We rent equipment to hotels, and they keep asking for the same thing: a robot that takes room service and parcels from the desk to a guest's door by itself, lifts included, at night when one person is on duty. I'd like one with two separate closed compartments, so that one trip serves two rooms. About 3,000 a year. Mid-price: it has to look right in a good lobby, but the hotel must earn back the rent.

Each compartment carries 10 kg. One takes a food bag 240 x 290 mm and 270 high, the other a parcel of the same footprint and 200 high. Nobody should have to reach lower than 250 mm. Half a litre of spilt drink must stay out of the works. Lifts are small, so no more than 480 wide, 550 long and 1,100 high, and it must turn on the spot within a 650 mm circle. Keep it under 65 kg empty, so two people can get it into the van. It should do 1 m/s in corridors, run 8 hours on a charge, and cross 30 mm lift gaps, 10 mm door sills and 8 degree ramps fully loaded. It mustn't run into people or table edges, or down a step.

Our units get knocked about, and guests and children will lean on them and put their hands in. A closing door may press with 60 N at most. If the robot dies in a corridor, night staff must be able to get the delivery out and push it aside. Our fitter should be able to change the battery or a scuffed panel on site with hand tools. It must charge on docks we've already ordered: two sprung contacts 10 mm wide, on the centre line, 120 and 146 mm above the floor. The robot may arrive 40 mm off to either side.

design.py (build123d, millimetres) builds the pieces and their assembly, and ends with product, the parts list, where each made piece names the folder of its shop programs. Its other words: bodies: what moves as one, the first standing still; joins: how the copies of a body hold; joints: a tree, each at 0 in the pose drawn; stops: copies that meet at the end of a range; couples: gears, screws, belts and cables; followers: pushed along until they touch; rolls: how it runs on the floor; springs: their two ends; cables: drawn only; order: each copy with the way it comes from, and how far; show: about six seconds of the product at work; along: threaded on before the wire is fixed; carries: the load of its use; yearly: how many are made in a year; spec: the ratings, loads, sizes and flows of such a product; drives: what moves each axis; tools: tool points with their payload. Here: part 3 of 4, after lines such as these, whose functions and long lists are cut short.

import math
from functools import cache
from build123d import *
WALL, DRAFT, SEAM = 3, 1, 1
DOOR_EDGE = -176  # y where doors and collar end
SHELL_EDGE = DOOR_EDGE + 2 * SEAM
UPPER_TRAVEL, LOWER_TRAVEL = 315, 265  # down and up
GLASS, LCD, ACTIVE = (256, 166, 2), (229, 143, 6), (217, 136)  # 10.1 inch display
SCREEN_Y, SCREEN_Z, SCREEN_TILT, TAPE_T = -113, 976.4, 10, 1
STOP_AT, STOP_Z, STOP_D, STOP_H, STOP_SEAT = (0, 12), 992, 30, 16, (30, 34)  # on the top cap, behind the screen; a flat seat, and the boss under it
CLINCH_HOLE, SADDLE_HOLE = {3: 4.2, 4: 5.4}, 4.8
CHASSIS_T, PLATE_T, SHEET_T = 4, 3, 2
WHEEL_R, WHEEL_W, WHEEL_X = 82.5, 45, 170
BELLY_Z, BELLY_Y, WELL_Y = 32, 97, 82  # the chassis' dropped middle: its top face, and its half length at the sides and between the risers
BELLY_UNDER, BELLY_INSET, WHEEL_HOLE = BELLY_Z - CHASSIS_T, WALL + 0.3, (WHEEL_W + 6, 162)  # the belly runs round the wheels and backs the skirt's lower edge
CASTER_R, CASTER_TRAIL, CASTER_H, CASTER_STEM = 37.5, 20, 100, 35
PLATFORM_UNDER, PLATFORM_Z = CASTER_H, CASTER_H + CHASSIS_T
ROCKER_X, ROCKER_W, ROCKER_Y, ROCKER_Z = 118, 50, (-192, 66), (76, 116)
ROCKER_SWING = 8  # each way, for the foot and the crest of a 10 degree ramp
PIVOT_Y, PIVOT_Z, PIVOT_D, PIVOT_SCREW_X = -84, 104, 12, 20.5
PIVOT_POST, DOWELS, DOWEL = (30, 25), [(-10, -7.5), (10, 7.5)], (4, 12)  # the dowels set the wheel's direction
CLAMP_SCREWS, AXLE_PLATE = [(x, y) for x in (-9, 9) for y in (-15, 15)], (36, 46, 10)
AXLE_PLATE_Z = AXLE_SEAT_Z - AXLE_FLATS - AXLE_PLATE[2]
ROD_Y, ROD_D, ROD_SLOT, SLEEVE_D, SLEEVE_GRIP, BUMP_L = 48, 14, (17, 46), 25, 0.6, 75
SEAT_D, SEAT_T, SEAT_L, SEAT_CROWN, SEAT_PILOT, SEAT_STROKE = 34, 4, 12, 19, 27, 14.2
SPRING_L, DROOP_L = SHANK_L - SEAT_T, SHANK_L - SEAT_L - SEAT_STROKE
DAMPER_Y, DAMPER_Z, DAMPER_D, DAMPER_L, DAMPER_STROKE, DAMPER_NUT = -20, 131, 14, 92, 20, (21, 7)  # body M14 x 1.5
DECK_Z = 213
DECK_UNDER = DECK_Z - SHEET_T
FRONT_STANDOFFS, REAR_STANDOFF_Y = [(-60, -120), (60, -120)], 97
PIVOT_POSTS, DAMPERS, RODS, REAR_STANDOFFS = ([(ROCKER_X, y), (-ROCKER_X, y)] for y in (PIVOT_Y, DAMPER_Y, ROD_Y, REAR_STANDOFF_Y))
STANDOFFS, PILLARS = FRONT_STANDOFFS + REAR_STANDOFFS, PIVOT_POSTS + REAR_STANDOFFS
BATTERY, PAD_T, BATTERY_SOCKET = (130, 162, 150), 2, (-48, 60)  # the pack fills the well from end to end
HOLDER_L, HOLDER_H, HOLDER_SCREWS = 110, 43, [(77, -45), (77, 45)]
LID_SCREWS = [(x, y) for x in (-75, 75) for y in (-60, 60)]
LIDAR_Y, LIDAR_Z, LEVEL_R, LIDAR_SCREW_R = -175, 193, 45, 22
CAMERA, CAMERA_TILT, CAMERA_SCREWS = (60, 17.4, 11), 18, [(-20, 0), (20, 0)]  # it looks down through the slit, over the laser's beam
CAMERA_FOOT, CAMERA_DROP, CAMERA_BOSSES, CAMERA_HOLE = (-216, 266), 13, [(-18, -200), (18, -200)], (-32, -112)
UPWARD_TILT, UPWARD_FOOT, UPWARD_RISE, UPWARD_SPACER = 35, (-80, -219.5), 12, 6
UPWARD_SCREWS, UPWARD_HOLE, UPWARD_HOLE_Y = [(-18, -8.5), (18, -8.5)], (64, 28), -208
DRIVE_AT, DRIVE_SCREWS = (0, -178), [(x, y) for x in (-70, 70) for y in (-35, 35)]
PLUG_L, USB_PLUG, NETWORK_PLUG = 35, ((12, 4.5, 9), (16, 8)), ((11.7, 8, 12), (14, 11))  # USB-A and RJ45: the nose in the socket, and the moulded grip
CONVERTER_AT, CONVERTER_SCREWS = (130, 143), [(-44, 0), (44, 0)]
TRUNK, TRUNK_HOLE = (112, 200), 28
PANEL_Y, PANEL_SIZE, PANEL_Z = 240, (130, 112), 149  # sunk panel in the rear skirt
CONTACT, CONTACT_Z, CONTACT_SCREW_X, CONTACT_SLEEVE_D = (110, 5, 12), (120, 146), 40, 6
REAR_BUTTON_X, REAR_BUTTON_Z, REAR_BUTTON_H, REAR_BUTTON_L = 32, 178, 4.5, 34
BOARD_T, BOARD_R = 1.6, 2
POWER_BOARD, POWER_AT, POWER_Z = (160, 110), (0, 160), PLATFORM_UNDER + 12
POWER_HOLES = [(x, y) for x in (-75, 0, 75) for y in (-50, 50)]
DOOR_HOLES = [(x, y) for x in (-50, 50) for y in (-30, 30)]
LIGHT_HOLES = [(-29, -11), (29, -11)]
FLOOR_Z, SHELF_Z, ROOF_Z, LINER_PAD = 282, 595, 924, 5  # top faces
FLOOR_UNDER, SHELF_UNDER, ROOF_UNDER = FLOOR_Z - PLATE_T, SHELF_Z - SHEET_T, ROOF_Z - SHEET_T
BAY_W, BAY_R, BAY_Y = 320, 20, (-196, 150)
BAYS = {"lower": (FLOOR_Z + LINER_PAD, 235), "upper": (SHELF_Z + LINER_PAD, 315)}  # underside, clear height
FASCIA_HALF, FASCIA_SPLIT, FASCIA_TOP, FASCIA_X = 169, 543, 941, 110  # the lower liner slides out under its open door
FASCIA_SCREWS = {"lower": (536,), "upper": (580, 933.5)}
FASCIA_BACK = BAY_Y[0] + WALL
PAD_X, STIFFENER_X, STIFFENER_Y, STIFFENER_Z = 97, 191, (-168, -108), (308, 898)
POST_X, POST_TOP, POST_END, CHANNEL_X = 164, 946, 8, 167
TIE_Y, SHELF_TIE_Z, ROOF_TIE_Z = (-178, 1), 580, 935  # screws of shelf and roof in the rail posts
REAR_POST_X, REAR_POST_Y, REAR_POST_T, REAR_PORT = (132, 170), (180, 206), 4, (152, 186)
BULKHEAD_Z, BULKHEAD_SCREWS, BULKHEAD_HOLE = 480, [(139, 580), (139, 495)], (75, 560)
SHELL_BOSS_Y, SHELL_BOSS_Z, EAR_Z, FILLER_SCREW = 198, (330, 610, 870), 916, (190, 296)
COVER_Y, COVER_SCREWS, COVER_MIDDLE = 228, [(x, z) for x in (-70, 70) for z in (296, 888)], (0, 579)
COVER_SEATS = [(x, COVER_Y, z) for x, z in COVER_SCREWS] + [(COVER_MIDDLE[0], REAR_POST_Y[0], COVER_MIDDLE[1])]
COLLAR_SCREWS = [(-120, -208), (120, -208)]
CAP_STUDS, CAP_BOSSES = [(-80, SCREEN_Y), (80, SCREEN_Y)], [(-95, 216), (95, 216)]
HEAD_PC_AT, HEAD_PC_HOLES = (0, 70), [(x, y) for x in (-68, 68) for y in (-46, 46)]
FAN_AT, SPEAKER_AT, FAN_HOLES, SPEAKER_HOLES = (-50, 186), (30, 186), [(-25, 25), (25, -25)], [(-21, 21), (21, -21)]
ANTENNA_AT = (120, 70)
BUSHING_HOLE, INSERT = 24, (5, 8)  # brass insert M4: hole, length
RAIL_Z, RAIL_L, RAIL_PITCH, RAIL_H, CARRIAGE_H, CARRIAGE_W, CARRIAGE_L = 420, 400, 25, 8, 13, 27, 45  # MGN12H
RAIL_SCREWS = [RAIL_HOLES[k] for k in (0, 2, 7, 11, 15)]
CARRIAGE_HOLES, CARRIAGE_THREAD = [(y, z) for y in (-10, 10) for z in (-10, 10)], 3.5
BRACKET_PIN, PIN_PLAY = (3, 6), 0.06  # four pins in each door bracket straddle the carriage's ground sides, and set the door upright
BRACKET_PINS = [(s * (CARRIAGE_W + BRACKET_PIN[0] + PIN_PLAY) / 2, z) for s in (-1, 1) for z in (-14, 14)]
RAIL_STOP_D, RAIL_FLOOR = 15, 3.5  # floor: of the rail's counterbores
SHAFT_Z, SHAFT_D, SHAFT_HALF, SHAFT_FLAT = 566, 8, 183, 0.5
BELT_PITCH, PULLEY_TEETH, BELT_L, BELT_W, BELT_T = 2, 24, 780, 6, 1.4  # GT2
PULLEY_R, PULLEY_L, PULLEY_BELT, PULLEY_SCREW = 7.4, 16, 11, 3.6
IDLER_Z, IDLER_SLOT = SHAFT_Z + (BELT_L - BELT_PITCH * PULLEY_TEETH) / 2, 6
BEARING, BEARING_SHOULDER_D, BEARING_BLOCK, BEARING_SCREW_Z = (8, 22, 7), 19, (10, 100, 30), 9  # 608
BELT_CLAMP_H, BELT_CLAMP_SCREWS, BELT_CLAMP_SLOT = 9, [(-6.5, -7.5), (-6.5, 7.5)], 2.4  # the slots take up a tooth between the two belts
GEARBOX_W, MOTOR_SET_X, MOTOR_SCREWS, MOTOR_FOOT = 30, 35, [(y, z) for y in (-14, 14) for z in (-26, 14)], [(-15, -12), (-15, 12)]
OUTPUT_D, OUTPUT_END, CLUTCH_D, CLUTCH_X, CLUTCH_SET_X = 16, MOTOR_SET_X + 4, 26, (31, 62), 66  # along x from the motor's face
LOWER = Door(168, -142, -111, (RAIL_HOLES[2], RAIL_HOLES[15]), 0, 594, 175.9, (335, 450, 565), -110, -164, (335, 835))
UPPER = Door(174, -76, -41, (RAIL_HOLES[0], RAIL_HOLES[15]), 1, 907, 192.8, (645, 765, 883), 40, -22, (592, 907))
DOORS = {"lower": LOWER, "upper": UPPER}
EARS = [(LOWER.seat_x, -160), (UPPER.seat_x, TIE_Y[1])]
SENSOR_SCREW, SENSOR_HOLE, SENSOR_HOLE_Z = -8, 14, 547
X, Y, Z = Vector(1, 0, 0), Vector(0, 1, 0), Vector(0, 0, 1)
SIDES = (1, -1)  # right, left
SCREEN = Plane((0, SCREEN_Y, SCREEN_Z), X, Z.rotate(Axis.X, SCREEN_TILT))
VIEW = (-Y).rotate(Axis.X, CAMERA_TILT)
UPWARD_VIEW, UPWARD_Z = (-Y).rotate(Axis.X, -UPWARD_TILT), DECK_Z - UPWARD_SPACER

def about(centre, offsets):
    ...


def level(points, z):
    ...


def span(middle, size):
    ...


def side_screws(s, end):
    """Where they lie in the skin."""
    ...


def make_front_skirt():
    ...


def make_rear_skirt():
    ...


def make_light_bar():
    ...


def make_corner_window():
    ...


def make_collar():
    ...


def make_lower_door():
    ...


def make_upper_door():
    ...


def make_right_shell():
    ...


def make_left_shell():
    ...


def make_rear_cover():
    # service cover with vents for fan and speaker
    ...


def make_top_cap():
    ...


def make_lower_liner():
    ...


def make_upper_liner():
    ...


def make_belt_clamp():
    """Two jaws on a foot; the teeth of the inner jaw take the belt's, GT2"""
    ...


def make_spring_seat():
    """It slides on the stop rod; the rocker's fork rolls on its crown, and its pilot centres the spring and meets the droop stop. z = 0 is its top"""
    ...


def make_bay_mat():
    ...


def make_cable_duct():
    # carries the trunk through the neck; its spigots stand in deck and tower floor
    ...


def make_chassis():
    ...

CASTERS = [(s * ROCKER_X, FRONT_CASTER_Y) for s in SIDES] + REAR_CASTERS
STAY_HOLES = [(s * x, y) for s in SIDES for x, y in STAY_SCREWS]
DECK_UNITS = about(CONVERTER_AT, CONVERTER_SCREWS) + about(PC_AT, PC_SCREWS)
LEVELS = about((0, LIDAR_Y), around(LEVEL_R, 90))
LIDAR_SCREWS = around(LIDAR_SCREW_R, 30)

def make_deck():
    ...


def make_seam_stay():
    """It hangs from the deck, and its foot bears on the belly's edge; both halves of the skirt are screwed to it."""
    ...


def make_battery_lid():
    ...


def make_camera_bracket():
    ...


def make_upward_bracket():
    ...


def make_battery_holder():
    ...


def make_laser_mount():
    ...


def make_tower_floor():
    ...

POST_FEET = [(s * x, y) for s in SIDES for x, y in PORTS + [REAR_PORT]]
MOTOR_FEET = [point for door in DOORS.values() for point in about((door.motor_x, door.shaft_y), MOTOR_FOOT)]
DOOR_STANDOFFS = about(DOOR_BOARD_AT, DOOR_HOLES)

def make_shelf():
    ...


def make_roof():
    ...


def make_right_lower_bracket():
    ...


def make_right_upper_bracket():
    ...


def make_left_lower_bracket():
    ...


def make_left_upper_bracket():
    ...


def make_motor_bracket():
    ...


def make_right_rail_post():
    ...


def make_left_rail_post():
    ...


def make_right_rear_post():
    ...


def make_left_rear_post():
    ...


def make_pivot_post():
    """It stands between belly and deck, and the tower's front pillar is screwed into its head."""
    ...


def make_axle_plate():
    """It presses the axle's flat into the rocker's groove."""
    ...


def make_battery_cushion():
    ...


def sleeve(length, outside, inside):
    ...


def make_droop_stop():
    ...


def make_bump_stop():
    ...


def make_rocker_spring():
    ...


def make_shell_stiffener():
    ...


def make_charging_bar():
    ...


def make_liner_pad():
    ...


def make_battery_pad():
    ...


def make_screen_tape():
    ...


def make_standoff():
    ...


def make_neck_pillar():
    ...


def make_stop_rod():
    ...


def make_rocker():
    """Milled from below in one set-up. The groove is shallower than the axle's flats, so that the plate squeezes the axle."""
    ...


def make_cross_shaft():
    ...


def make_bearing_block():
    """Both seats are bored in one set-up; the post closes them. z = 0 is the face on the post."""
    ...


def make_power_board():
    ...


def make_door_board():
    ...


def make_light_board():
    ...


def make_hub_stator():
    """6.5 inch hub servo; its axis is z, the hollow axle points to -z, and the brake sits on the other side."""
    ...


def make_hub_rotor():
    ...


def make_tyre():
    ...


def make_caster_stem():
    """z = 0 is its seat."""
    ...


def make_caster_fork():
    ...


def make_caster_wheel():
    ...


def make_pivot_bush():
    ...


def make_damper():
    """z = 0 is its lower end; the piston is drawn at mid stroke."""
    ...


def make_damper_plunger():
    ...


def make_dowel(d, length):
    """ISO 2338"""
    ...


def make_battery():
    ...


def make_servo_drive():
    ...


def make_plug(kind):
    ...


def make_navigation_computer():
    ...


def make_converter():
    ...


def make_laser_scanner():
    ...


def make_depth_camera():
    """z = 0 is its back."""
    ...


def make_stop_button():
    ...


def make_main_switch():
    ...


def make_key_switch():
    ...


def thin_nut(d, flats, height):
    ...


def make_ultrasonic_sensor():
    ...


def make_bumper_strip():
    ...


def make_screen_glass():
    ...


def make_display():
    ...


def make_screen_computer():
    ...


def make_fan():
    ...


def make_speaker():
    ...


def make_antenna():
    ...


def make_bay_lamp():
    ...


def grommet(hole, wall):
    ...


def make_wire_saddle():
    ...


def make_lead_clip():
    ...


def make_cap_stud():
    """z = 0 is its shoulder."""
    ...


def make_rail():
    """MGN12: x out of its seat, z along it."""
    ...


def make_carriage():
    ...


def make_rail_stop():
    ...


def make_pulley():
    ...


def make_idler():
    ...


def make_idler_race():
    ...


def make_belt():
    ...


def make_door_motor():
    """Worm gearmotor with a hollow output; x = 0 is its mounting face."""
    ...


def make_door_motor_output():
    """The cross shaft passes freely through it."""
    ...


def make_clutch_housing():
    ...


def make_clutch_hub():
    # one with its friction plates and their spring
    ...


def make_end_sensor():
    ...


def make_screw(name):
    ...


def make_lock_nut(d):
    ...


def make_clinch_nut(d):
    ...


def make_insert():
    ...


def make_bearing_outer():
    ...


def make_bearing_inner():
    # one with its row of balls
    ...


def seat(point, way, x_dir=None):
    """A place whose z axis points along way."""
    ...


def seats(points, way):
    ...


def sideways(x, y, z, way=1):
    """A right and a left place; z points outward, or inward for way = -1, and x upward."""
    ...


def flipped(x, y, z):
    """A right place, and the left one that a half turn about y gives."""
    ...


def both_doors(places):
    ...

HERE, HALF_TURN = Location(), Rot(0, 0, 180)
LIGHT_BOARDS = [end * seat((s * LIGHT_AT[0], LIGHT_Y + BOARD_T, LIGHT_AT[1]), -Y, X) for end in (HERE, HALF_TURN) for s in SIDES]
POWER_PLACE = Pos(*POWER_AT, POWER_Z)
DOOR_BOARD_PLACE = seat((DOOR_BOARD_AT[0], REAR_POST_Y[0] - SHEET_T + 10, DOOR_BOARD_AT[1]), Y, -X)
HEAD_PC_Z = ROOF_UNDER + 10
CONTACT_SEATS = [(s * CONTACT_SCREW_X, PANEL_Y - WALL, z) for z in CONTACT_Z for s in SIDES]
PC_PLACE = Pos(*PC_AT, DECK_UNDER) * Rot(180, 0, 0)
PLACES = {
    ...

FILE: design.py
    "Antenna": [Pos(s * ANTENNA_AT[0], ANTENNA_AT[1], ROOF_Z) for s in SIDES],
    "Shell stiffener": [HERE, Pos(0, 0, sum(STIFFENER_Z)) * Rot(0, 180, 0)],
    "Rail": both_doors(lambda d: [Pos(d.seat_x, d.rail_y), Pos(-d.seat_x, d.rail_y) * HALF_TURN]),
    "Carriage": both_doors(lambda d: flipped(d.seat_x, d.rail_y, d.carriage_z)),
    "Bracket pin": both_doors(lambda d: [place for y, z in about((d.rail_y, d.carriage_z), BRACKET_PINS) for place in sideways(d.bracket_x + SHEET_T, y, z, -1)]),
    "Rail stop": both_doors(lambda d: [place for z in d.stops for place in sideways(d.seat_x + RAIL_H, d.rail_y, z)]),
    "Bearing block": [seat((s * POST_X, UPPER.rail_y, SHAFT_Z), s * X, Y) for s in SIDES],
    "Bearing": both_doors(lambda d: sideways(POST_X, d.shaft_y, SHAFT_Z, -1)),
    "Cross shaft": [Pos(0, LOWER.shaft_y, SHAFT_Z) * HALF_TURN, Pos(0, UPPER.shaft_y, SHAFT_Z)],
    "Door motor": [Pos(d.motor_x, d.shaft_y, SHAFT_Z) for d in DOORS.values()],
    "Door motor output": [seat((d.motor_x, d.shaft_y, SHAFT_Z), X, Z) for d in DOORS.values()],
    "Short shaft spacer": sideways(POST_X, LOWER.shaft_y, SHAFT_Z),
    "Long shaft spacer": sideways(POST_X, UPPER.shaft_y, SHAFT_Z),
    "Pulley": both_doors(lambda d: sideways(d.belt_x - PULLEY_BELT, d.shaft_y, SHAFT_Z)),
    "Idler": both_doors(lambda d: sideways(d.belt_x, d.shaft_y, IDLER_Z)),
    "Short idler spacer": sideways(CHANNEL_X, LOWER.shaft_y, IDLER_Z),
    "Long idler spacer": sideways(CHANNEL_X, UPPER.shaft_y, IDLER_Z),
    "Idler washer": both_doors(lambda d: sideways(POST_X, d.shaft_y, IDLER_Z, -1)),
    "Idler nut": both_doors(lambda d: sideways(POST_X - 1, d.shaft_y, IDLER_Z, -1)),
    "Belt": both_doors(lambda d: [Pos(s * d.belt_x, d.shaft_y, SHAFT_Z) for s in SIDES]),
    "Belt clamp": both_doors(lambda d: flipped(d.bracket_x, d.strand_y, d.clamp_z)),
    "End sensor": both_doors(lambda d: [Pos(d.seat_x, d.sensor_y, z) for z in d.sensor_z]),
    "Shelf nut": seats([(s * FASCIA_X, FASCIA_BACK + SHEET_T, FASCIA_SCREWS[bay][0]) for s in SIDES for bay in BAYS], Y)
    + [seat((COVER_MIDDLE[0], REAR_POST_Y[0] - SHEET_T, COVER_MIDDLE[1]), -Y)],
    "Roof nut": seats([(s * FASCIA_X, FASCIA_BACK + SHEET_T, FASCIA_SCREWS["upper"][1]) for s in SIDES], Y)
    + seats([(x, COVER_Y - SHEET_T, z) for x, z in COVER_SCREWS if z > SHELF_Z], -Y),
    "Small roof nut": seats(level(about(FAN_AT, FAN_HOLES) + about(SPEAKER_AT, SPEAKER_HOLES), ROOF_UNDER), -Z),
    "Cap insert": seats(level(CAP_STUDS + CAP_BOSSES, ROOF_Z), -Z),
    "Cap stud": seats(level(CAP_STUDS, ROOF_Z), -Z),
    "Chassis spacer": seats(level(about(POWER_AT, POWER_HOLES), PLATFORM_UNDER), Z),
    "Shelf spacer": seats([(x, REAR_POST_Y[0] - SHEET_T, z) for x, z in DOOR_STANDOFFS], Y),
    "Roof spacer": seats(level(about(HEAD_PC_AT, HEAD_PC_HOLES), ROOF_UNDER), Z),
}

M3, M4, M5, M6, M8 = "ISO7380 M3x6", "ISO7380 M4x8", "ISO7380 M5x16", "ISO7380 M6x12", "ISO7380 M8x16"
M3_SHORT, M3_LONG, M4_SHORT, M4_LONG = "ISO7380 M3x5", "ISO7380 M3x12", "ISO7380 M4x6", "ISO7380 M4x16"
SMALL_TAPPING, TAPPING = "TAPPING 2.9x9.5", "TAPPING 4.2x13"
SCREWS = {  # what each is, and where the copies sit; those on what turns or shakes come with a patch of thread lock
    "Axle screw, thread lock": ("ISO4762 M6x25", seats([(s * ROCKER_X + x, y, AXLE_PLATE_Z) for s in SIDES for x, y in CLAMP_SCREWS], -Z)),
    "Pivot set screw, thread lock": ("ISO4026 M4x6", seats([(x + PIVOT_SCREW_X, y, ROCKER_Z[1]) for x, y in PIVOT_POSTS], Z)),
    "Post screw, thread lock": (M8, seats(level(PIVOT_POSTS, BELLY_UNDER), -Z)),
    "Lower rod screw, thread lock": (M6, seats(level(RODS, BELLY_UNDER), -Z)),
    "Upper rod screw, thread lock": (M6, seats(level(RODS, DECK_Z), Z)),
    "Standoff screw, thread lock": (M8, seats(level(STANDOFFS, PLATFORM_UNDER), -Z)),
    "Deck screw, thread lock": (M8, seats(level(FRONT_STANDOFFS, DECK_Z), Z)),
    "Stay screw, thread lock": (M3, seats(level(STAY_HOLES, DECK_Z), Z)),
    "Tower screw, thread lock": (M8, seats(level(PILLARS, FLOOR_Z), Z)),
    "Holder screw, thread lock": (M3_SHORT, seats([(s * x, y, BELLY_Z + SHEET_T) for s in SIDES for x, y in HOLDER_SCREWS], Z)),
    "Lid screw": (M4_LONG, seats(level(LID_SCREWS, DECK_Z + SHEET_T), Z)),  # long enough to catch before the cushions are squeezed
    "Case screw, thread lock": (M3, seats(level(about(DRIVE_AT, DRIVE_SCREWS), PLATFORM_Z + PLATE_T), Z)),
    "Hanger screw, thread lock": ("ISO7380 M3x8", seats(level(DECK_UNITS, DECK_UNDER - PLATE_T), -Z)),
    "Power board screw": (M3, seats(level(about(POWER_AT, POWER_HOLES), POWER_Z + BOARD_T), Z)),
    "Scanner screw": (M3, seats(level(about((0, LIDAR_Y), LIDAR_SCREWS), LIDAR_Z - SHEET_T), -Z)),
    "Levelling screw, thread lock": ("ISO7380 M4x25", seats(level(LEVELS, DECK_Z), Z)),
    "Light board screw": (SMALL_TAPPING, [board * seat((x, y, 0), -Z) for board in LIGHT_BOARDS for x, y in LIGHT_HOLES]),
    "Contact screw": (M4, seats([(x, y - 0.8, z) for x, y, z in CONTACT_SEATS], -Y)),
    "Skirt screw": ("ISO10642 M3x8", [seat(place - s * X * 0.14, s * X) for e in SIDES for s in SIDES for place in side_screws(s, e)]),
    "Foot screw": (M5, seats(level(POST_FEET, FLOOR_UNDER), -Z)),
    "Shelf screw": (M4_SHORT, [place for y in TIE_Y for place in sideways(POST_X - SHEET_T, y, SHELF_TIE_Z, -1)]
                    + seats([(s * x, REAR_POST_Y[0] - SHEET_T, z) for s in SIDES for x, z in BULKHEAD_SCREWS], -Y)),
    "Roof screw": (M4_SHORT, [place for y in TIE_Y for place in sideways(POST_X - SHEET_T, y, ROOF_TIE_Z, -1)]),
    "Head screw": (M5, seats([(s * REAR_PORT[0], REAR_PORT[1], ROOF_Z) for s in SIDES], Z)),
    "Collar screw": (TAPPING, seats(level(COLLAR_SCREWS, FLOOR_Z), Z)),
    "Camera screw": (M3, [back * seat((x, y, -SHEET_T), -Z) for back in PLACES["Depth camera"] for x, y in CAMERA_SCREWS]),
    "Upward bracket screw": (M3, seats(level(about(UPWARD_FOOT, UPWARD_SCREWS), UPWARD_Z - SHEET_T), -Z)),
    "Camera bracket screw": (SMALL_TAPPING, seats(level(CAMERA_BOSSES, CAMERA_FOOT[1] - SHEET_T), -Z)),
    "Rail screw": ("ISO4762 M3x8", both_doors(lambda d: [place for z in RAIL_SCREWS if z not in d.stops for place in sideways(d.seat_x + RAIL_FLOOR, d.rail_y, z)])),
    "Stop screw, thread lock": ("ISO7380 M3x14", [place * Pos(0, 0, 2) for place in PLACES["Rail stop"]]),
    "Bearing screw": (M4_LONG, [place for s in SIDES for place in sideways(POST_X - BEARING_BLOCK[0], UPPER.rail_y, SHAFT_Z + s * BEARING_SCREW_Z, -1)]),
    "Motor screw, thread lock": (M3, both_doors(lambda d: seats([(d.motor_x - SHEET_T, y, z) for y, z in about((d.shaft_y, SHAFT_Z), MOTOR_SCREWS)], -X))),
    "Motor foot screw, thread lock": (M4, seats(level(MOTOR_FEET, SHELF_Z), Z)),
    "Set screw, thread lock": ("ISO4026 M3x4", both_doors(lambda d: seats([(x, d.shaft_y, SHAFT_Z + SHAFT_D / 2 - SHAFT_FLAT + 4) for x in
                  (d.motor_x + CLUTCH_SET_X, *(s * (d.belt_x - PULLEY_BELT + PULLEY_SCREW) for s in SIDES))], Z))),
    "Clutch set screw, thread lock": ("ISO4026 M3x4", seats([(d.motor_x + MOTOR_SET_X, d.shaft_y, SHAFT_Z + OUTPUT_D / 2 - SHAFT_FLAT + 4) for d in DOORS.values()], Z)),
    "Lower idler screw": ("ISO7380 M5x25", sideways(LOWER.belt_x + 5, LOWER.shaft_y, IDLER_Z)),
    "Upper idler screw": ("ISO7380 M5x35", sideways(UPPER.belt_x + 5, UPPER.shaft_y, IDLER_Z)),
    "Sensor screw": (M3_LONG, both_doors(lambda d: seats([(d.seat_x + 8, d.sensor_y, z + SENSOR_SCREW) for z in d.sensor_z], X))),
    "Door board screw": (M3, [DOOR_BOARD_PLACE * Pos(x, y, BOARD_T) for x, y in DOOR_HOLES]),
    "Computer screw": (M3, seats(level(about(HEAD_PC_AT, HEAD_PC_HOLES), HEAD_PC_Z + BOARD_T), Z)),

    "Fan screw": ("ISO7380 M3x20", seats(level(about(FAN_AT, FAN_HOLES), ROOF_Z + 15), Z)),
    "Speaker screw": (M3, seats(level(about(SPEAKER_AT, SPEAKER_HOLES), ROOF_Z + 2), Z)),
    "Liner screw": (M4, seats([(s * FASCIA_X, BAY_Y[0], z) for bay in BAYS for z in FASCIA_SCREWS[bay] for s in SIDES], -Y)),
    "Door screw": (SMALL_TAPPING, both_doors(lambda d: seats([(s * d.boss_x, DOOR_EDGE + SHEET_T, z) for s in SIDES for z in d.boss_z], Y))),
    "Carriage screw, thread lock": (M3_SHORT, both_doors(lambda d: [place for y, z in about((d.rail_y, d.carriage_z), CARRIAGE_HOLES) for place in sideways(d.bracket_x + SHEET_T, y, z)])),
    "Belt clamp screw": (SMALL_TAPPING, both_doors(lambda d: [place for y, z in about((d.strand_y, d.clamp_z), BELT_CLAMP_SCREWS) for place in sideways(d.bracket_x + SHEET_T, y, z)])),
    "Ear screw": (M4, [place for x, y in EARS for place in sideways(x + WALL, y, EAR_Z)]),
    "Shell screw": (TAPPING, [place for z in SHELL_BOSS_Z for place in sideways(REAR_POST_X[1] - REAR_POST_T, SHELL_BOSS_Y, z, -1)]),
    "Slot screw": (M3, seats([(s * FILLER_SCREW[0], SHELL_EDGE, FILLER_SCREW[1]) for s in SIDES], -Y)),
    "Cap boss screw": (M4, seats(level(CAP_BOSSES, ROOF_UNDER), -Z)),
    "Cover screw": (M4, seats([(x, y + WALL, z) for x, y, z in COVER_SEATS], Y)),
}
PLACES.update({name: places for name, (_, places) in SCREWS.items()})


def at(places, piece):
    return [place * piece for place in PLACES[places]]


def screws(name):
    return at(name, make_screw(SCREWS[name][0]))


if __name__ == "__main__":
    assembly = Compound(children=[
        HERE * make_chassis(),  # Chassis-1
        *at("Caster stem", make_caster_stem()),  # Caster stem
        *at("Caster stem", make_caster_fork()),  # Caster fork
        *at("Caster wheel", make_caster_wheel()),  # Caster wheel
        *at("Caster washer", sleeve(2, 20, 10.5)),  # Caster washer
        *at("Caster nut", make_lock_nut(10)),  # Caster nut
        *at("Pivot post", make_pivot_post()),  # Pivot post
        *at("Post dowel", make_dowel(*DOWEL)),  # Post dowel
        *at("Pivot bush", make_pivot_bush()),  # Pivot bush
        *at("Pivot pin", make_dowel(PIVOT_D, ROCKER_W)),  # Pivot pin
        *at("Rocker", make_rocker()),  # Rocker
        *at("Rocker", make_axle_plate()),  # Axle plate
        *at("Wheel", make_hub_stator()),  # Hub motor stator
        *at("Wheel", make_hub_rotor()),  # Hub motor rotor
        *at("Wheel", make_tyre()),  # Tyre
        *at("Stop rod", make_stop_rod()),  # Stop rod
        *at("Stop rod", make_droop_stop()),  # Droop stop
        *at("Bump stop", make_bump_stop()),  # Bump stop
        *at("Stop rod", make_rocker_spring()),  # Rocker spring
        *at("Spring seat", make_spring_seat()),  # Spring seat
        *at("Damper", make_damper()),  # Damper
        *at("Damper", make_damper_plunger()),  # Damper plunger
        *at("Damper nut", thin_nut(DAMPER_D, *DAMPER_NUT)),  # Damper nut
        Pos(0, 0, BELLY_Z) * make_battery_pad(),  # Battery pad-1
        Pos(0, 0, BELLY_Z + PAD_T) * make_battery(),  # Battery-1
        *at("Battery holder", make_battery_holder()),  # Battery holder
        Pos(*DRIVE_AT, PLATFORM_Z) * make_servo_drive(),  # Servo drive-1
        PC_PLACE * make_navigation_computer(),  # Navigation computer-1
        *at("USB plug", make_plug(USB_PLUG)),  # USB plug
        *at("Network plug", make_plug(NETWORK_PLUG)),  # Network plug
        *at("Chassis spacer", sleeve(POWER_Z - PLATFORM_UNDER, CLINCH_HOLE[3], 3)),  # Chassis spacer
        POWER_PLACE * make_power_board(),  # Power board-1
        *at("Standoff", make_standoff()),  # Standoff
        HERE * make_deck(),  # Deck-1
        *at("Deck nut", make_clinch_nut(4)),  # Deck nut
        *at("Small deck nut", make_clinch_nut(3)),  # Small deck nut
        *at("Deck spacer", sleeve(UPWARD_SPACER, CLINCH_HOLE[3], 3)),  # Deck spacer
        *at("Seam stay", make_seam_stay()),  # Seam stay
        *at("Stay nut", make_clinch_nut(3)),  # Stay nut
        Pos(0, 0, DECK_Z) * make_battery_lid(),  # Battery lid-1
        *at("Battery cushion", make_battery_cushion()),  # Battery cushion
        *at("Wire saddle", make_wire_saddle()),  # Wire saddle
        Pos(*CONVERTER_AT, DECK_UNDER) * Rot(180, 0, 0) * make_converter(),  # Converter-1
        Pos(0, LIDAR_Y, LIDAR_Z) * make_laser_mount(),  # Laser mount-1
        *at("Mount nut", make_clinch_nut(4)),  # Mount nut
        Pos(0, LIDAR_Y, LIDAR_Z) * make_laser_scanner(),  # Laser scanner-1
        *at("Levelling bush", sleeve(DECK_UNDER - LIDAR_Z, 11, 4.4)),  # Levelling bush
        *at("Neck pillar", make_neck_pillar()),  # Neck pillar
        Pos(*TRUNK, DECK_Z) * make_cable_duct(),  # Cable duct-1
        HERE * make_front_skirt(),  # Front skirt-1
        HERE * make_rear_skirt(),  # Rear skirt-1
        *at("Light bar", make_light_bar()),  # Light bar
        *[place * make_light_board() for place in LIGHT_BOARDS],  # Light board
        HERE * make_corner_window(),  # Corner window-1
        seat((*STOP_AT, STOP_Z), Z, Y) * make_stop_button(),  # Emergency stop button-1
        seat((-REAR_BUTTON_X, PANEL_Y, REAR_BUTTON_Z), Y, Z) * make_main_switch(),  # Main switch-1
        seat((REAR_BUTTON_X, PANEL_Y, REAR_BUTTON_Z), Y, Z) * make_key_switch(),  # Brake key switch-1
        *at("Button nut", thin_nut(22, 26, 4)),  # Button nut
        *at("Ultrasonic sensor", make_ultrasonic_sensor()),  # Ultrasonic sensor
        *[end * make_bumper_strip() for end in (HERE, HALF_TURN)],  # Bumper strip
        *at("Charging bar", make_charging_bar()),  # Charging bar
        *at("Contact sleeve", sleeve(WALL, CONTACT_SLEEVE_D, 4.2)),  # Contact sleeve
        *at("Contact washer", sleeve(0.8, 9, 4.3)),  # Contact washer
        HERE * make_tower_floor(),  # Tower floor-1
        *at("Floor nut", make_clinch_nut(4)),  # Floor nut
        HERE * make_collar(),  # Collar-1
        HERE * make_camera_bracket(),  # Camera bracket-1
        HERE * make_upward_bracket(),  # Upward bracket-1
        *at("Depth camera", make_depth_camera()),  # Depth camera
        HERE * make_right_rail_post(),  # Right rail post-1
        HERE * make_left_rail_post(),  # Left rail post-1
        HERE * make_right_rear_post(),  # Right rear post-1
        HERE * make_left_rear_post(),  # Left rear post-1
        HERE * make_shelf(),  # Shelf-1
        HERE * make_roof(),  # Roof-1
        *at("Shelf nut", make_clinch_nut(4)),  # Shelf nut
        *at("Roof nut", make_clinch_nut(4)),  # Roof nut
        *at("Small roof nut", make_clinch_nut(3)),  # Small roof nut
        *at("Shelf spacer", sleeve(10, CLINCH_HOLE[3], 3)),  # Shelf spacer
        *at("Roof spacer", sleeve(10, CLINCH_HOLE[3], 3)),  # Roof spacer
        *at("Cable bushing", grommet(BUSHING_HOLE, SHEET_T)),  # Cable bushing
        *at("Sensor grommet", grommet(SENSOR_HOLE, LOWER.seat_x - POST_X)),  # Sensor grommet
        *at("Rail", make_rail()),  # Rail
        *at("Carriage", make_carriage()),  # Carriage
        *at("Rail stop", make_rail_stop()),  # Rail stop
        *at("Bearing block", make_bearing_block()),  # Bearing block
        *at("Bearing", make_bearing_outer()),  # Bearing outer ring
        *at("Bearing", make_bearing_inner()),  # Bearing inner ring
        *at("Door motor", make_motor_bracket()),  # Motor bracket
        *at("Motor foot nut", make_clinch_nut(4)),  # Motor foot nut
        *at("Door motor", make_door_motor()),  # Door motor
        *at("Door motor output", make_door_motor_output()),  # Door motor output
        *at("Door motor output", make_clutch_housing()),  # Clutch housing
        *at("Door motor output", make_clutch_hub()),  # Clutch hub
        *at("Cross shaft", make_cross_shaft()),  # Cross shaft
        *at("Short shaft spacer", sleeve(LOWER.belt_x - PULLEY_BELT - POST_X, 11, 8.1)),  # Short shaft spacer
        *at("Long shaft spacer", sleeve(UPPER.belt_x - PULLEY_BELT - POST_X, 11, 8.1)),  # Long shaft spacer
        *at("Pulley", make_pulley()),  # Pulley
        *at("Short idler spacer", sleeve(LOWER.belt_x - 5 - CHANNEL_X, 10, 5.2)),  # Short idler spacer
        *at("Long idler spacer", sleeve(UPPER.belt_x - 5 - CHANNEL_X, 10, 5.2)),  # Long idler spacer
        *at("Idler", make_idler_race()),  # Idler race
        *at("Idler", make_idler()),  # Idler
        *at("Idler washer", sleeve(1, 10, 5.3)),  # Idler washer
        *at("Idler nut", make_lock_nut(5)),  # Idler nut
        *at("Belt", make_belt()),  # Belt
        *at("Belt clamp", make_belt_clamp()),  # Belt clamp
        *at("End sensor", make_end_sensor()),  # End sensor
        *at("Lead clip", make_lead_clip()),  # Lead clip
        DOOR_BOARD_PLACE * make_door_board(),  # Door board-1
        Pos(*HEAD_PC_AT, HEAD_PC_Z) * make_screen_computer(),  # Screen computer-1
        Pos(*FAN_AT, ROOF_Z) * make_fan(),  # Fan-1
        Pos(*SPEAKER_AT, ROOF_Z) * make_speaker(),  # Speaker-1
        *at("Antenna", make_antenna()),  # Antenna
        *at("Liner pad", make_liner_pad()),  # Liner pad
        HERE * make_lower_liner(),  # Lower liner-1
        HERE * make_upper_liner(),  # Upper liner-1
        *at("Bay mat", make_bay_mat()),  # Bay mat
        *at("Bay lamp", make_bay_lamp()),  # Bay lamp
        HERE * make_lower_door(),  # Lower door-1
        HERE * make_right_lower_bracket(),  # Right lower bracket-1
        HERE * make_left_lower_bracket(),  # Left lower bracket-1
        HERE * make_upper_door(),  # Upper door-1
        HERE * make_right_upper_bracket(),  # Right upper bracket-1
        HERE * make_left_upper_bracket(),  # Left upper bracket-1
        *at("Bracket pin", make_dowel(*BRACKET_PIN)),  # Bracket pin
        HERE * make_right_shell(),  # Right shell-1
        HERE * make_left_shell(),  # Left shell-1
        *at("Shell stiffener", make_shell_stiffener()),  # Shell stiffener
        HERE * make_rear_cover(),  # Rear cover-1
        HERE * make_top_cap(),  # Top cap-1
        *at("Cap insert", make_insert()),  # Cap insert
        *at("Cap stud", make_cap_stud()),  # Cap stud
        SCREEN.offset(-GLASS[2] - TAPE_T).location * make_screen_tape(),  # Screen tape-1
        SCREEN.location * make_screen_glass(),  # Screen glass-1
        SCREEN.location * make_display(),  # Display-1
        *screws("Pivot set screw, thread lock"),  # Pivot set screw, thread lock
        *screws("Post screw, thread lock"),  # Post screw, thread lock
        *screws("Axle screw, thread lock"),  # Axle screw, thread lock
        *screws("Lower rod screw, thread lock"),  # Lower rod screw, thread lock
        *screws("Upper rod screw, thread lock"),  # Upper rod screw, thread lock
        *screws("Standoff screw, thread lock"),  # Standoff screw, thread lock
        *screws("Deck screw, thread lock"),  # Deck screw, thread lock
        *screws("Stay screw, thread lock"),  # Stay screw, thread lock
        *screws("Tower screw, thread lock"),  # Tower screw, thread lock
        *screws("Holder screw, thread lock"),  # Holder screw, thread lock
        *screws("Lid screw"),  # Lid screw
        *screws("Case screw, thread lock"),  # Case screw, thread lock
        *screws("Hanger screw, thread lock"),  # Hanger screw, thread lock
        *screws("Power board screw"),  # Power board screw
        *screws("Scanner screw"),  # Scanner screw
        *screws("Levelling screw, thread lock"),  # Levelling screw, thread lock
        *screws("Light board screw"),  # Light board screw
        *screws("Contact screw"),  # Contact screw
        *screws("Skirt screw"),  # Skirt screw
        *screws("Foot screw"),  # Foot screw
        *screws("Shelf screw"),  # Shelf screw
        *screws("Roof screw"),  # Roof screw
        *screws("Head screw"),  # Head screw
        *screws("Collar screw"),  # Collar screw
        *screws("Camera screw"),  # Camera screw
        *screws("Camera bracket screw"),  # Camera bracket screw
        *screws("Upward bracket screw"),  # Upward bracket screw
        *screws("Rail screw"),  # Rail screw
        *screws("Stop screw, thread lock"),  # Stop screw, thread lock
        *screws("Bearing screw"),  # Bearing screw
        *screws("Motor screw, thread lock"),  # Motor screw, thread lock
        *screws("Motor foot screw, thread lock"),  # Motor foot screw, thread lock
        *screws("Set screw, thread lock"),  # Set screw, thread lock
        *screws("Clutch set screw, thread lock"),  # Clutch set screw, thread lock
        *screws("Lower idler screw"),  # Lower idler screw
        *screws("Upper idler screw"),  # Upper idler screw
        *screws("Sensor screw"),  # Sensor screw
        *screws("Door board screw"),  # Door board screw
        *screws("Computer screw"),  # Computer screw
        *screws("Fan screw"),  # Fan screw
        *screws("Speaker screw"),  # Speaker screw
        *screws("Liner screw"),  # Liner screw
        *screws("Door screw"),  # Door screw
        *screws("Carriage screw, thread lock"),  # Carriage screw, thread lock
        *screws("Belt clamp screw"),  # Belt clamp screw
        *screws("Ear screw"),  # Ear screw
        *screws("Shell screw"),  # Shell screw
        *screws("Slot screw"),  # Slot screw
        *screws("Cap boss screw"),  # Cap boss screw
        *screws("Cover screw"),  # Cover screw
    ])


# ================================================================ the product
def copies(name, *numbers):
    return [f"{name}-{k}" for k in numbers or range(1, len(PLACES[name]) + 1)]


def put(names, way, travel=60):
    return {"put": [names] if isinstance(names, str) else names, "from": list(way), "travel": travel}


def through(names, *path):
    return {"put": [names] if isinstance(names, str) else names, "path": [list(move) for move in path]}


def fitted(name, *numbers, travel=30, way=1, then=()):
    """Steps that bring copies in along their own z axes, one step for each direction; then: their way to the outside from there."""
    steps = {}
    for k in numbers or range(1, len(PLACES[name]) + 1):
        steps.setdefault(tuple(round(way * v, 3) + 0.0 for v in Plane(PLACES[name][k - 1]).z_dir), []).append(f"{name}-{k}")
    return [through(names, Vector(direction) * travel, *then) if then else put(names, direction, travel) for direction, names in steps.items()]


def group(name, first, *steps):
    return {"group": name, "steps": [{"put": [first] if isinstance(first, str) else first}, *steps]}


def made(material, finish, *names):
    return {name: {"folder": name.lower().replace(" ", "_"), "material": material, "finish": finish} for name in names}


def bought(name, material, finish, grams, threads=()):
    return {"bought": name, "material": material, "finish": finish, "grams": grams, **({"threads": list(threads)} if threads else {})}


def thread(d, pitch, start, end, male=False):
    return {"male": male, "d": d, "pitch": pitch, "from": list(start), "to": list(end)}


def hinge(name, on, point, axis, **more):
    return {"name": name, "type": "hinge", "on": on, "moves": name, "at": list(point), "axis": list(axis), **more}


def joined(how, name, to):
    """Each copy of a piece to one copy, or each to its own."""
    return [[copy, to if isinstance(to, str) else to[k], how] for k, copy in enumerate(copies(name))]


WHITE, BLACK, RUBBER = "#f4f2ec plastic", "black plastic", "black rubber"
HUB = "6.5 inch brushless hub servo motor 24 V 200 W 7 N m with Hall sensors, 4096 count encoder and spring-applied brake 8 N m, 24 V 8 W"
CASTER = "swivel castor 75 mm with stem M10 x 35, polyurethane wheel, 70 kg"
GEARMOTOR = "DC motor 24 V 20 W with self-locking 30:1 worm gearbox, 160 rpm 0.6 N m at 1 A, with encoder and a hexagon on the armature for hand winding"
GUIDE, IDLER = "linear guide MGN12H, rail 400 long", "GT2 idler pulley 24 teeth with ball bearing, bore 5"
TOUCH, BALL_BEARING = "10.1 inch capacitive touch screen 12 V 4 W", "sealed deep groove ball bearing 608-2RS, 8 x 22 x 7"
DAMPER = "hydraulic damper M14 x 1.5, stroke 20, 7 N s/mm inward, with relief valve at 450 N, spring return and polyurethane cap"
CLUTCH = "friction slip clutch 0.6 N m both ways, 26 x 39, bores 8 and 16"
BUTTON_THREAD = [thread(22, 1, (0, 0, 0), (0, 0, -14), male=True)]
SIDE_NAMES, SPEED = ("right", "left"), 360 / (BELT_PITCH * PULLEY_TEETH)  # degrees of the cross shaft for each mm of a door

pieces = {
    **made("ABS", WHITE, "Top cap", "Right shell", "Left shell", "Rear cover", "Collar"),
    **made("PC-ABS", WHITE, "Upper door", "Lower door", "Front skirt", "Rear skirt"),
    **made("ABS", "#d4d6d8 plastic", "Lower liner", "Upper liner"),
    **made("PC", "#cfe4ff plastic", "Light bar"),
    **made("PC", "#3a3630 plastic", "Corner window"),
    **made("ABS", BLACK, "Cable duct"),
    **made("acetal (POM)", BLACK, "Belt clamp", "Spring seat"),
    **made("spring steel", "steel", "Rocker spring"),
    **made("mild steel S235", "black paint", "Chassis", "Tower floor"),
    **made("steel DC01", "white paint", "Deck", "Battery lid"),
    **made("mild steel S235", "zinc steel", "Axle plate"),
    **made("steel DC01", "zinc steel", "Battery holder", "Laser mount", "Motor bracket", "Seam stay"),
    **made("steel DC01", "black paint", "Right lower bracket", "Left lower bracket", "Right upper bracket", "Left upper bracket", "Camera bracket", "Upward bracket"),
    **made("aluminium 5052-H32", "aluminium", "Shelf", "Roof"),
    **made("aluminium 6063-T6", "black anodised aluminium", "Right rail post", "Left rail post", "Shell stiffener"),
    **made("aluminium 6063-T6", "aluminium", "Right rear post", "Left rear post"),
    **made("aluminium 6061-T6", "aluminium", "Rocker", "Pivot post", "Bearing block"),
    **made("free-cutting steel 11SMnPb30", "zinc steel", "Standoff", "Stop rod"),
    **made("free-cutting steel 11SMnPb30", "blackened steel", "Neck pillar"),
    **made("hardened shaft steel", "steel", "Cross shaft"),
    **made("brass C360", "nickel", "Charging bar"),
    **made("rubber EPDM", RUBBER, "Droop stop", "Bump stop", "Liner pad", "Battery pad"),
    **made("silicone", "grey rubber", "Bay mat"),
    **made("foam", RUBBER, "Screen tape", "Battery cushion"),
    **made("FR4", "green plastic", "Power board", "Door board"),
    **made("FR4", "white plastic", "Light board"),
    # hub motors, castors, dampers, guides, bearings, idlers, clutches and gearmotors are each bought whole, and drawn as the pieces that move against each other
    "Hub motor stator": bought(HUB, "steel", "steel", 2000),
    "Hub motor rotor": bought(HUB, "aluminium", "dark grey paint", 1350),
    "Tyre": bought(HUB, "rubber", RUBBER, 400),
    "Caster stem": bought(CASTER, "steel", "zinc steel", 70, [thread(10, 1.5, (0, 0, 0), (0, 0, CASTER_STEM), male=True)]),
    "Caster fork": bought(CASTER, "steel", "zinc steel", 130),
    "Caster wheel": bought(CASTER, "TPU", "dark grey plastic", 110),
    "Caster washer": {"bought": "ISO7089 M10"},
    "Caster nut": {"bought": "ISO7040 M10"},
    "Pivot bush": bought("flanged polymer plain bearing 12 x 14 x 12", "acetal (POM)", "dark grey plastic", 1),
    "Pivot pin": {"bought": f"ISO2338 {PIVOT_D}x{ROCKER_W}"},
    "Post dowel": {"bought": "ISO2338 {}x{}".format(*DOWEL)},
    "Bracket pin": {"bought": "ISO2338 {}x{}".format(*BRACKET_PIN)},
    "Damper": bought(DAMPER, "steel", "blackened steel", 70, [thread(DAMPER_D, 1.5, (0, 0, 0), (0, 0, DAMPER_L), male=True)]),
    "Damper plunger": bought(DAMPER, "steel", "steel", 9),
    "Damper nut": {"bought": f"ISO4035 M{DAMPER_D}x1.5"},
    "Idler washer": {"bought": "ISO7089 M5"},
    "Idler nut": {"bought": "ISO7040 M5"},
    "Contact washer": {"bought": "ISO7089 M4"},
    "Contact sleeve": bought("spacer sleeve 4.2 x 6 x 3", "brass", "nickel", 0.4),
    "Cap stud": bought("flat head shoulder screw M4, shoulder 6 x 2.3", "steel", "zinc steel", 2, [thread(4, 0.7, (0, 0, 0), (0, 0, -6), male=True)]),
    "Wire saddle": bought("push-in wire saddle 20 x 22 for a 4.8 mm hole", "PA6", "white plastic", 0.9),
    "Lead clip": bought("adhesive cable clip for a 2.5 mm lead", "PA6", BLACK, 0.6),
    "Battery": bought("LiFePO4 battery pack 25.6 V 20 Ah 512 Wh with protection board, fuse and thermistor", "PVC", "#2456b0 plastic", 4300),
    "Servo drive": bought("dual hub servo drive 24 V 2 x 15 A, CAN, quick-stop input", "aluminium", "black anodised aluminium", 450),
    "Navigation computer": bought("fanless navigation computer 9 to 36 V 15 W with inertial unit, two CAN ports, USB, Ethernet and 5 V digital I/O", "aluminium", "aluminium", 800),
    "USB plug": bought("USB-A plug, moulded on its lead", "PVC", BLACK, 6),
    "Network plug": bought("RJ45 plug with boot, moulded on its lead", "PVC", "#2456b0 plastic", 5),
    "Converter": bought("DC-DC converter 24 V to 12 V 5 A", "aluminium", "aluminium", 280),
    "Laser scanner": bought("2D lidar scanner 25 m 12 V 2 W", "PC", BLACK, 190, [thread(3, 0.5, (x, y, 0), (x, y, 7)) for x, y in LIDAR_SCREWS]),
    "Depth camera": bought("stereo depth camera 0.2 to 4 m, 75 x 58 degrees, USB 5 V 2 W", "aluminium", "black anodised aluminium", 25,
                           [thread(3, 0.5, (x, y, 0), (x, y, 5)) for x, y in CAMERA_SCREWS]),
    "Levelling bush": bought("silicone damping bush 11 x 4.4 x 20", "silicone", "red rubber", 2),
    "Emergency stop button": bought("emergency stop button 22 mm, latching, 2 NC contacts, 24 V 3 A", "PA6", "#c0201c plastic", 45, BUTTON_THREAD),
    "Main switch": bought("latching push switch 22 mm, 36 V 25 A", "stainless steel 304", "stainless steel", 45, BUTTON_THREAD),
    "Brake key switch": bought("key switch 22 mm, 1 NO contact, 24 V 2 A, key withdrawn only when off", "zinc", "black paint", 50, BUTTON_THREAD),
    "Button nut": bought("panel nut M22 x 1", "brass", "nickel", 7, [thread(22, 1, (0, 0, 0), (0, 0, 4))]),
    "Ultrasonic sensor": bought("ultrasonic sensor 5 V with built-in driver and echo amplifier, pulse output, in snap-in rubber sleeve", "rubber", BLACK, 7),
    "Bumper strip": bought("self-adhesive pressure-sensitive contact strip 6 x 4 with 8k2 end resistor, to 24 V", "rubber EPDM", RUBBER, 25),
    "Chassis spacer": {"bought": "STANDOFF M3x12"},
    "Deck spacer": {"bought": f"STANDOFF M3x{UPWARD_SPACER}"},
    **{name: {"bought": "STANDOFF M3x10"} for name in ("Shelf spacer", "Roof spacer")},
    **{name: {"bought": "CLINCH M4"} for name in ("Deck nut", "Mount nut", "Floor nut", "Shelf nut", "Roof nut", "Motor foot nut")},
    **{name: {"bought": "CLINCH M3"} for name in ("Small deck nut", "Small roof nut", "Stay nut")},
    "Cap insert": {"bought": "INSERT M4x8"},
    "Cable bushing": bought("cable grommet for a 24 mm hole", "rubber", RUBBER, 0.8),
    "Sensor grommet": bought("cable grommet for a 14 mm hole", "rubber", RUBBER, 0.7),
    "Rail": bought(GUIDE, "steel", "steel", 260),
    "Carriage": bought(GUIDE, "steel", "steel", 54, [thread(3, 0.5, (CARRIAGE_H, y, z), (CARRIAGE_H - CARRIAGE_THREAD, y, z)) for y, z in CARRIAGE_HOLES]),
    "Rail stop": bought("rubber buffer 15 x 4 on a steel bush for M3", "rubber", RUBBER, 1.5),
    "Bearing outer ring": bought(BALL_BEARING, "bearing steel 100Cr6", "steel", 8),
    "Bearing inner ring": bought(BALL_BEARING, "bearing steel 100Cr6", "steel", 4),
    "Door motor": bought(GEARMOTOR, "zinc", "zinc steel", 360, [thread(3, 0.5, (0, y, z), (7, y, z)) for y, z in MOTOR_SCREWS]),
    "Door motor output": bought(GEARMOTOR, "steel", "steel", 25),
    "Clutch housing": bought(CLUTCH, "aluminium", "aluminium", 20, [thread(3, 0.5, (CLUTCH_D / 2, 0, MOTOR_SET_X), (OUTPUT_D / 2, 0, MOTOR_SET_X))]),
    "Clutch hub": bought(CLUTCH, "steel", "steel", 45, [thread(3, 0.5, (OUTPUT_D / 2, 0, CLUTCH_SET_X), (SHAFT_D / 2, 0, CLUTCH_SET_X))]),
    "Short shaft spacer": bought("shim ring 8.1 x 11 x 1", "steel", "steel", 0.3),
    "Long shaft spacer": bought("spacer sleeve 8.1 x 11 x 7", "aluminium", "aluminium", 0.8),
    "Short idler spacer": bought("spacer sleeve 5.2 x 10 x 4", "aluminium", "aluminium", 0.6),
    "Long idler spacer": bought("spacer sleeve 5.2 x 10 x 10", "aluminium", "aluminium", 1.5),
    "Pulley": bought("GT2 timing pulley 24 teeth, bore 8", "aluminium", "aluminium", 6, [thread(3, 0.5, (8, 0, PULLEY_SCREW), (4, 0, PULLEY_SCREW))]),
    "Idler": bought(IDLER, "aluminium", "aluminium", 4),
    "Idler race": bought(IDLER, "steel", "steel", 2),
    "Belt": bought("GT2 timing belt 780 x 6, 2 mm pitch, glass cord", "rubber CR", RUBBER, 7),
    "End sensor": bought("convergent-beam optical end sensor 5 V, NPN, 3 to 8 mm on black", "PBT-GF30", "orange plastic", 6),
    "Screen computer": bought("Android screen computer 12 V 6 W with Wi-Fi and 4G", "FR4", "#1c5a3a plastic", 160),
    "Fan": bought("fan 60 x 15, 12 V 1 W", "PBT-GF30", BLACK, 35),
    "Speaker": bought("loudspeaker 52 mm 4 ohm 3 W", "steel", BLACK, 60),
    "Antenna": bought("adhesive Wi-Fi and 4G antenna", "ABS", BLACK, 20),
    "Bay lamp": bought("snap-in LED panel lamp 22 mm, 24 V 1 W", "PC", "#fff8e0 plastic", 10),
    # glass and display are bought bonded, as one unit; two pieces here
    "Screen glass": bought(TOUCH, "glass", BLACK, 70),
    "Display": bought(TOUCH, "PC", "#6cc8f8 plastic", 330),
    **{name: {"bought": standard, "finish": "white paint" if name in ("Skirt screw", "Slot screw") else "zinc steel"} for name, (standard, _) in SCREWS.items()},
}

bodies, joints, stops, couples, drives, wheels, springs, followers = {"frame": ["Chassis-1"]}, [], [], [], [], [], [], []
for k, (side, s) in enumerate(zip(SIDE_NAMES, SIDES), 1):
    rocker, wheel, spring_seat, damper = (f"{side} {name}" for name in ("suspension", "wheel", "spring seat", "damper"))
    bodies[rocker] = [*(f"{name}-{k}" for name in ("Rocker", "Axle plate", "Hub motor stator", "Pivot pin", "Pivot set screw, thread lock")),
                      *(f"Caster {name}-{k}" for name in ("stem", "washer", "nut")), *copies("Axle screw, thread lock", *range(4 * k - 3, 4 * k + 1))]
    bodies[wheel] = [f"Hub motor rotor-{k}", f"Tyre-{k}"]
    joints += [hinge(rocker, "frame", (s * ROCKER_X, PIVOT_Y, PIVOT_Z), X, range=[-ROCKER_SWING, ROCKER_SWING], holds_by="load"),  # the floor moves it
               hinge(wheel, rocker, (s * WHEEL_X, 0, WHEEL_R), X)]
    for name, copy, y, z, stroke, way in ((spring_seat, f"Spring seat-{k}", ROD_Y, BELLY_Z + SPRING_L, (-SEAT_STROKE, 0), 1),
                                          (damper, f"Damper plunger-{k}", DAMPER_Y, DAMPER_Z, span(0, DAMPER_STROKE), -1)):
        bodies[name] = [copy]
        joints.append({"name": name, "type": "slide", "on": "frame", "moves": name, "at": [s * ROCKER_X, y, z], "axis": [0, 0, 1], "range": list(stroke)})
        followers.append({"joint": name, "between": [copy, f"Rocker-{k}"], "toward": way})
    springs.append({"copy": f"Rocker spring-{k}", "from": ["frame", [s * ROCKER_X, ROD_Y, BELLY_Z]], "to": [spring_seat, [s * ROCKER_X, ROD_Y, BELLY_Z + SPRING_L]]})
    stops += [{"joint": rocker, "at": ROCKER_SWING, "between": [f"Rocker-{k}", f"Bump stop-{k}"]},
              {"joint": rocker, "at": -ROCKER_SWING, "between": [f"Rocker-{k}", f"Spring seat-{k}"]},
              {"joint": spring_seat, "at": -SEAT_STROKE, "between": [f"Spring seat-{k}", f"Droop stop-{k}"]},
              {"joint": spring_seat, "at": 0, "between": [f"Spring seat-{k}", f"Stop rod-{k}"]}]
    # full speed is for level floors: the controller holds it to 0.4 m/s while the inertial unit shows a ramp
    drives.append({"joint": wheel, "by": [f"Hub motor stator-{k}", f"Hub motor rotor-{k}"], "rated": 7, "peak": 14, "speed": 840, "brake": True})
    wheels.append([wheel, f"Tyre-{k}"])
for k, ((x, y), carrier) in enumerate(zip(CASTERS, ("right suspension", "left suspension", "frame", "frame")), 1):
    swivel, wheel = f"caster swivel {k}", f"caster wheel {k}"
    bodies[swivel], bodies[wheel] = [f"Caster fork-{k}"], [f"Caster wheel-{k}"]
    joints += [hinge(swivel, carrier, (x, y, CASTER_H - 10), Z), hinge(wheel, swivel, (x, y + CASTER_TRAIL, CASTER_R), X)]
    wheels.append([wheel, f"Caster wheel-{k}"])
for k, (bay, door) in enumerate(DOORS.items(), 1):
    name, shaft, pair = f"{bay} door", f"{bay} shaft", (2 * k - 1, 2 * k)
    way, travel = (1, LOWER_TRAVEL) if door is LOWER else (-1, UPPER_TRAVEL)
    share = lambda piece: copies(piece)[(k - 1) * len(PLACES[piece]) // 2:k * len(PLACES[piece]) // 2]
    bodies[name] = [f"{bay.title()} door-1", f"Right {bay} bracket-1", f"Left {bay} bracket-1",
                    *(copy for piece in ("Carriage", "Bracket pin", "Belt clamp", "Door screw", "Carriage screw, thread lock", "Belt clamp screw") for copy in share(piece))]
    bodies[shaft] = [*(f"{piece}-{k}" for piece in ("Cross shaft", "Clutch hub", "Clutch housing", "Clutch set screw, thread lock", "Door motor output")),
                     *share("Pulley"), *share("Set screw, thread lock"), *copies("Bearing inner ring", *pair),
                     *copies("Short shaft spacer" if door is LOWER else "Long shaft spacer")]
    joints += [{"name": name, "type": "slide", "on": "frame", "moves": name, "at": [0, door.rail_y, door.carriage_z], "axis": [0, 0, way], "range": [0, travel]},
               hinge(shaft, "frame", (0, door.shaft_y, SHAFT_Z), X)]
    stops += [{"joint": name, "at": end, "between": [f"Carriage-{pair[0]}", stop]} for end, stop in zip((0, travel)[::way], share("Rail stop")[::2])]
    couples.append({"follows": shaft, "drive": name, "ratio": -way * SPEED, "between": [f"Pulley-{pair[0]}", f"Belt clamp-{pair[0]}"], "belt": f"Belt-{pair[0]}"})
    # the worm is the brake, up to the clutch's 78 N; the door board holds the motor to 33 N, so that force and weight together stay under 50 N
    drives.append({"joint": name, "by": [f"Door motor-{k}", f"Door motor output-{k}"], "rated": 50, "peak": 78, "speed": 128, "brake": True})
    for n, s in zip(pair, SIDES):
        bodies[f"idler {n}"] = [f"Idler-{n}"]
        joints.append(hinge(f"idler {n}", "frame", (s * door.belt_x, door.shaft_y, IDLER_Z), X))
        couples.append({"follows": f"idler {n}", "drive": shaft, "between": [f"Idler-{n}", f"Pulley-{n}"], "belt": f"Belt-{n}"})

FRONT, REAR = "Front skirt-1", "Rear skirt-1"
joins = [
    *joined("press", "Chassis spacer", "Chassis-1"), *joined("press", "Shelf spacer", "Shelf-1"), *joined("press", "Shelf nut", "Shelf-1"),
    *joined("press", "Roof spacer", "Roof-1"), *joined("press", "Roof nut", "Roof-1"), *joined("press", "Small roof nut", "Roof-1"),
    *joined("press", "Pivot bush", copies("Pivot post", 1, 1, 2, 2)), *joined("press", "Post dowel", copies("Pivot post", 1, 1, 2, 2)),
    *joined("snap", "Cable bushing", ["Shelf-1", "Roof-1", "Deck-1"]), *joined("snap", "Sensor grommet", "Right rail post-1"),
    *[[f"{stop}-{k}", f"Stop rod-{k}", "press"] for stop in ("Droop stop", "Bump stop") for k in (1, 2)],
    *joined("press", "Deck nut", "Deck-1"), *joined("press", "Small deck nut", "Deck-1"), *joined("press", "Mount nut", "Laser mount-1"),
    *joined("press", "Deck spacer", "Deck-1"), *joined("press", "Stay nut", ["Seam stay-1"] * 6 + ["Seam stay-2"] * 6),
    *joined("press", "Bracket pin", [f"{side.title()} {bay} bracket-1" for bay in DOORS for _ in BRACKET_PINS for side in SIDE_NAMES]),
    *joined("press", "Floor nut", "Tower floor-1"), *joined("press", "Motor foot nut", copies("Motor bracket", 1, 1, 2, 2)),
    *joined("snap", "Ultrasonic sensor", FRONT), *joined("snap", "Bay lamp", ["Lower liner-1", "Upper liner-1"]), *joined("snap", "Wire saddle", ["Deck-1"] * 4 + ["Shelf-1"] * 3),
    *joined("glue", "Battery cushion", "Battery lid-1"), *joined("glue", "Lead clip", ["Right rail post-1"] * 4 + [FRONT, FRONT, REAR, REAR]),
    *joined("glue", "Light bar", [FRONT, FRONT, REAR, REAR]), ["Corner window-1", FRONT, "glue"], ["Bumper strip-1", FRONT, "glue"], ["Bumper strip-2", REAR, "glue"],
    ["Battery pad-1", "Chassis-1", "glue"], *joined("glue", "Liner pad", ["Tower floor-1"] * 2 + ["Shelf-1"] * 2), *joined("glue", "Antenna", "Roof-1"),
    *joined("rests", "Bay mat", ["Lower liner-1", "Upper liner-1"]), *joined("glue", "Shell stiffener", ["Right shell-1", "Left shell-1"]),
    ["Screen tape-1", "Top cap-1", "glue"], ["Screen glass-1", "Screen tape-1", "glue"],
    *joined("press", "Cap insert", "Top cap-1"),  # knurled and melted in; the hole is drawn as the insert leaves it
]

FROM_FRONT = [-60 * Z, -500 * Y]
order = [{"put": ["Chassis-1"]}, *fitted("Chassis spacer", way=-1)]
caster = lambda k: [put([f"Caster {name}-{k}" for name in ("stem", "fork", "wheel")], -Z, 100), *fitted("Caster washer", k, travel=40), *fitted("Caster nut", k, travel=40)]

for k, (side, s) in enumerate(zip(SIDE_NAMES, SIDES), 1):
    order += [
        group(f"{side} rod", f"Stop rod-{k}", *(put(f"{name}-{k}", -Z, 80) for name in ("Spring seat", "Droop stop", "Rocker spring"))),
        put(f"@{side} rod", Z, 100), *fitted("Lower rod screw, thread lock", k),
        group(f"{side} post", f"Pivot post-{k}", *fitted("Pivot bush", 2 * k - 1, 2 * k), *fitted("Post dowel", 2 * k - 1, 2 * k, way=-1)),
        group(f"{side} rocker", f"Rocker-{k}", put([f"Hub motor stator-{k}", f"Hub motor rotor-{k}", f"Tyre-{k}"], -Z, 130), put(f"Axle plate-{k}", -Z, 80),
              *fitted("Axle screw, thread lock", *range(4 * k - 3, 4 * k + 1), travel=80), put(f"@{side} post", Z, 140), *fitted("Pivot pin", k, travel=60),
              *fitted("Pivot set screw, thread lock", k, travel=110), *caster(k)),
        put(f"@{side} rocker", Z, 220), *fitted("Post screw, thread lock", k), put(f"Bump stop-{k}", Z, 110), *caster(k + 2)]
order += [
    put("Battery pad-1", Z, 200), put(copies("Battery holder"), Z, 200), *fitted("Holder screw, thread lock", travel=190),
    put(["Servo drive-1", "Power board-1"], Z, 140), *fitted("Case screw, thread lock", travel=140), *fitted("Power board screw", travel=130),
    put(copies("Standoff"), Z, 140), *fitted("Standoff screw, thread lock", travel=100),
    group("scanner", "Laser mount-1", *fitted("Mount nut"), put("Laser scanner-1", Z), *fitted("Scanner screw")),
    group("upward camera", "Upward bracket-1", put("Depth camera-2", UPWARD_VIEW, 30), *fitted("Camera screw", 3, 4, travel=40)),
    *(group(f"damper {k}", [f"Damper-{k}", f"Damper plunger-{k}"], put(f"Damper nut-{k}", Z, 30)) for k in (1, 2)),
    group("deck", "Deck-1", *fitted("Deck nut"), *fitted("Small deck nut"), *fitted("Deck spacer", way=-1), *fitted("Wire saddle", 1, 2, 3, 4), *fitted("Cable bushing", 3),
          put(["Converter-1", "Navigation computer-1"], -Z), *fitted("Hanger screw, thread lock", travel=60),
          *(step for name in ("Network plug", "USB plug") for step in fitted(name, travel=15, then=[-60 * Z])),
          through("@upward camera", 5 * Y, -90 * Z), *fitted("Upward bracket screw", travel=60),
          put(copies("Levelling bush"), -Z), put("@scanner", -Z, 80), *fitted("Levelling screw, thread lock", travel=70),
          put("@damper 1", -Z, 120), put("@damper 2", -Z, 120), *fitted("Damper nut", 3, 4, travel=50)),
    put("@deck", Z, 120), *fitted("Upper rod screw, thread lock", travel=50), *fitted("Deck screw, thread lock", travel=60), put(copies("Neck pillar"), Z), put("Cable duct-1", Z, 80),
    *(step for k, s in enumerate(SIDES, 1) for step in (group(f"stay {k}", f"Seam stay-{k}", *fitted("Stay nut", *range(6 * k - 5, 6 * k + 1))), put(f"@stay {k}", s * X))),
    *fitted("Stay screw, thread lock", travel=80),
    group("camera", "Camera bracket-1", put("Depth camera-1", VIEW, 30), *fitted("Camera screw", 1, 2, travel=40)),
    group("collar", "Collar-1", put("@camera", -Z), *fitted("Camera bracket screw", travel=40)),
    group("shelf", "Shelf-1", *fitted("Shelf nut"), *fitted("Shelf spacer", way=-1), *fitted("Cable bushing", 1), *fitted("Wire saddle", 5, 6, 7)),
    group("roof", "Roof-1", *fitted("Roof nut"), *fitted("Small roof nut"), *fitted("Roof spacer", way=-1), *fitted("Cable bushing", 2)),
    group("frame", "Tower floor-1", *fitted("Floor nut"), put("@collar", -Z), *fitted("Collar screw"), put(["Right rail post-1", "Left rail post-1", "Right rear post-1", "Left rear post-1"], Z),
          *fitted("Foot screw", travel=50), put("@shelf", Z, 480), *fitted("Shelf screw", then=FROM_FRONT), put("@roof", Z, 80), *fitted("Roof screw"), *fitted("Head screw")),
    put("@frame", Z), *fitted("Tower screw, thread lock", then=[-400 * Y])]
for k, s in enumerate(SIDES, 1):
    order += [group(f"bearings {k}", f"Bearing block-{k}", *(put([f"Bearing outer ring-{n}", f"Bearing inner ring-{n}"], s * X, 20) for n in (k, k + 2))),
              through(f"@bearings {k}", -60 * s * X, -120 * Z, -200 * Y), *fitted("Bearing screw", k, k + 2, then=FROM_FRONT),
              *(put([f"Rail-{n}", f"Carriage-{n}"], s * X) for n in (k, k + 2))]
order += [*fitted("Rail screw"), *fitted("Rail stop"), *fitted("Stop screw, thread lock"), put(copies("End sensor") + copies("Lead clip", 1, 2, 3, 4), X), *fitted("Sensor screw"), *fitted("Sensor grommet")]
for k in (1, 2):
    order += [group(f"door drive {k}", f"Motor bracket-{k}", *fitted("Motor foot nut", 2 * k - 1, 2 * k), put([f"Door motor-{k}", f"Door motor output-{k}"], X),
                    *fitted("Motor screw, thread lock", *range(4 * k - 3, 4 * k + 1)), put([f"Clutch housing-{k}", f"Clutch hub-{k}"], X), *fitted("Clutch set screw, thread lock", k)),
              through(f"@door drive {k}", -120 * Z, -300 * Y), *fitted("Motor foot screw, thread lock", 2 * k - 1, 2 * k)]
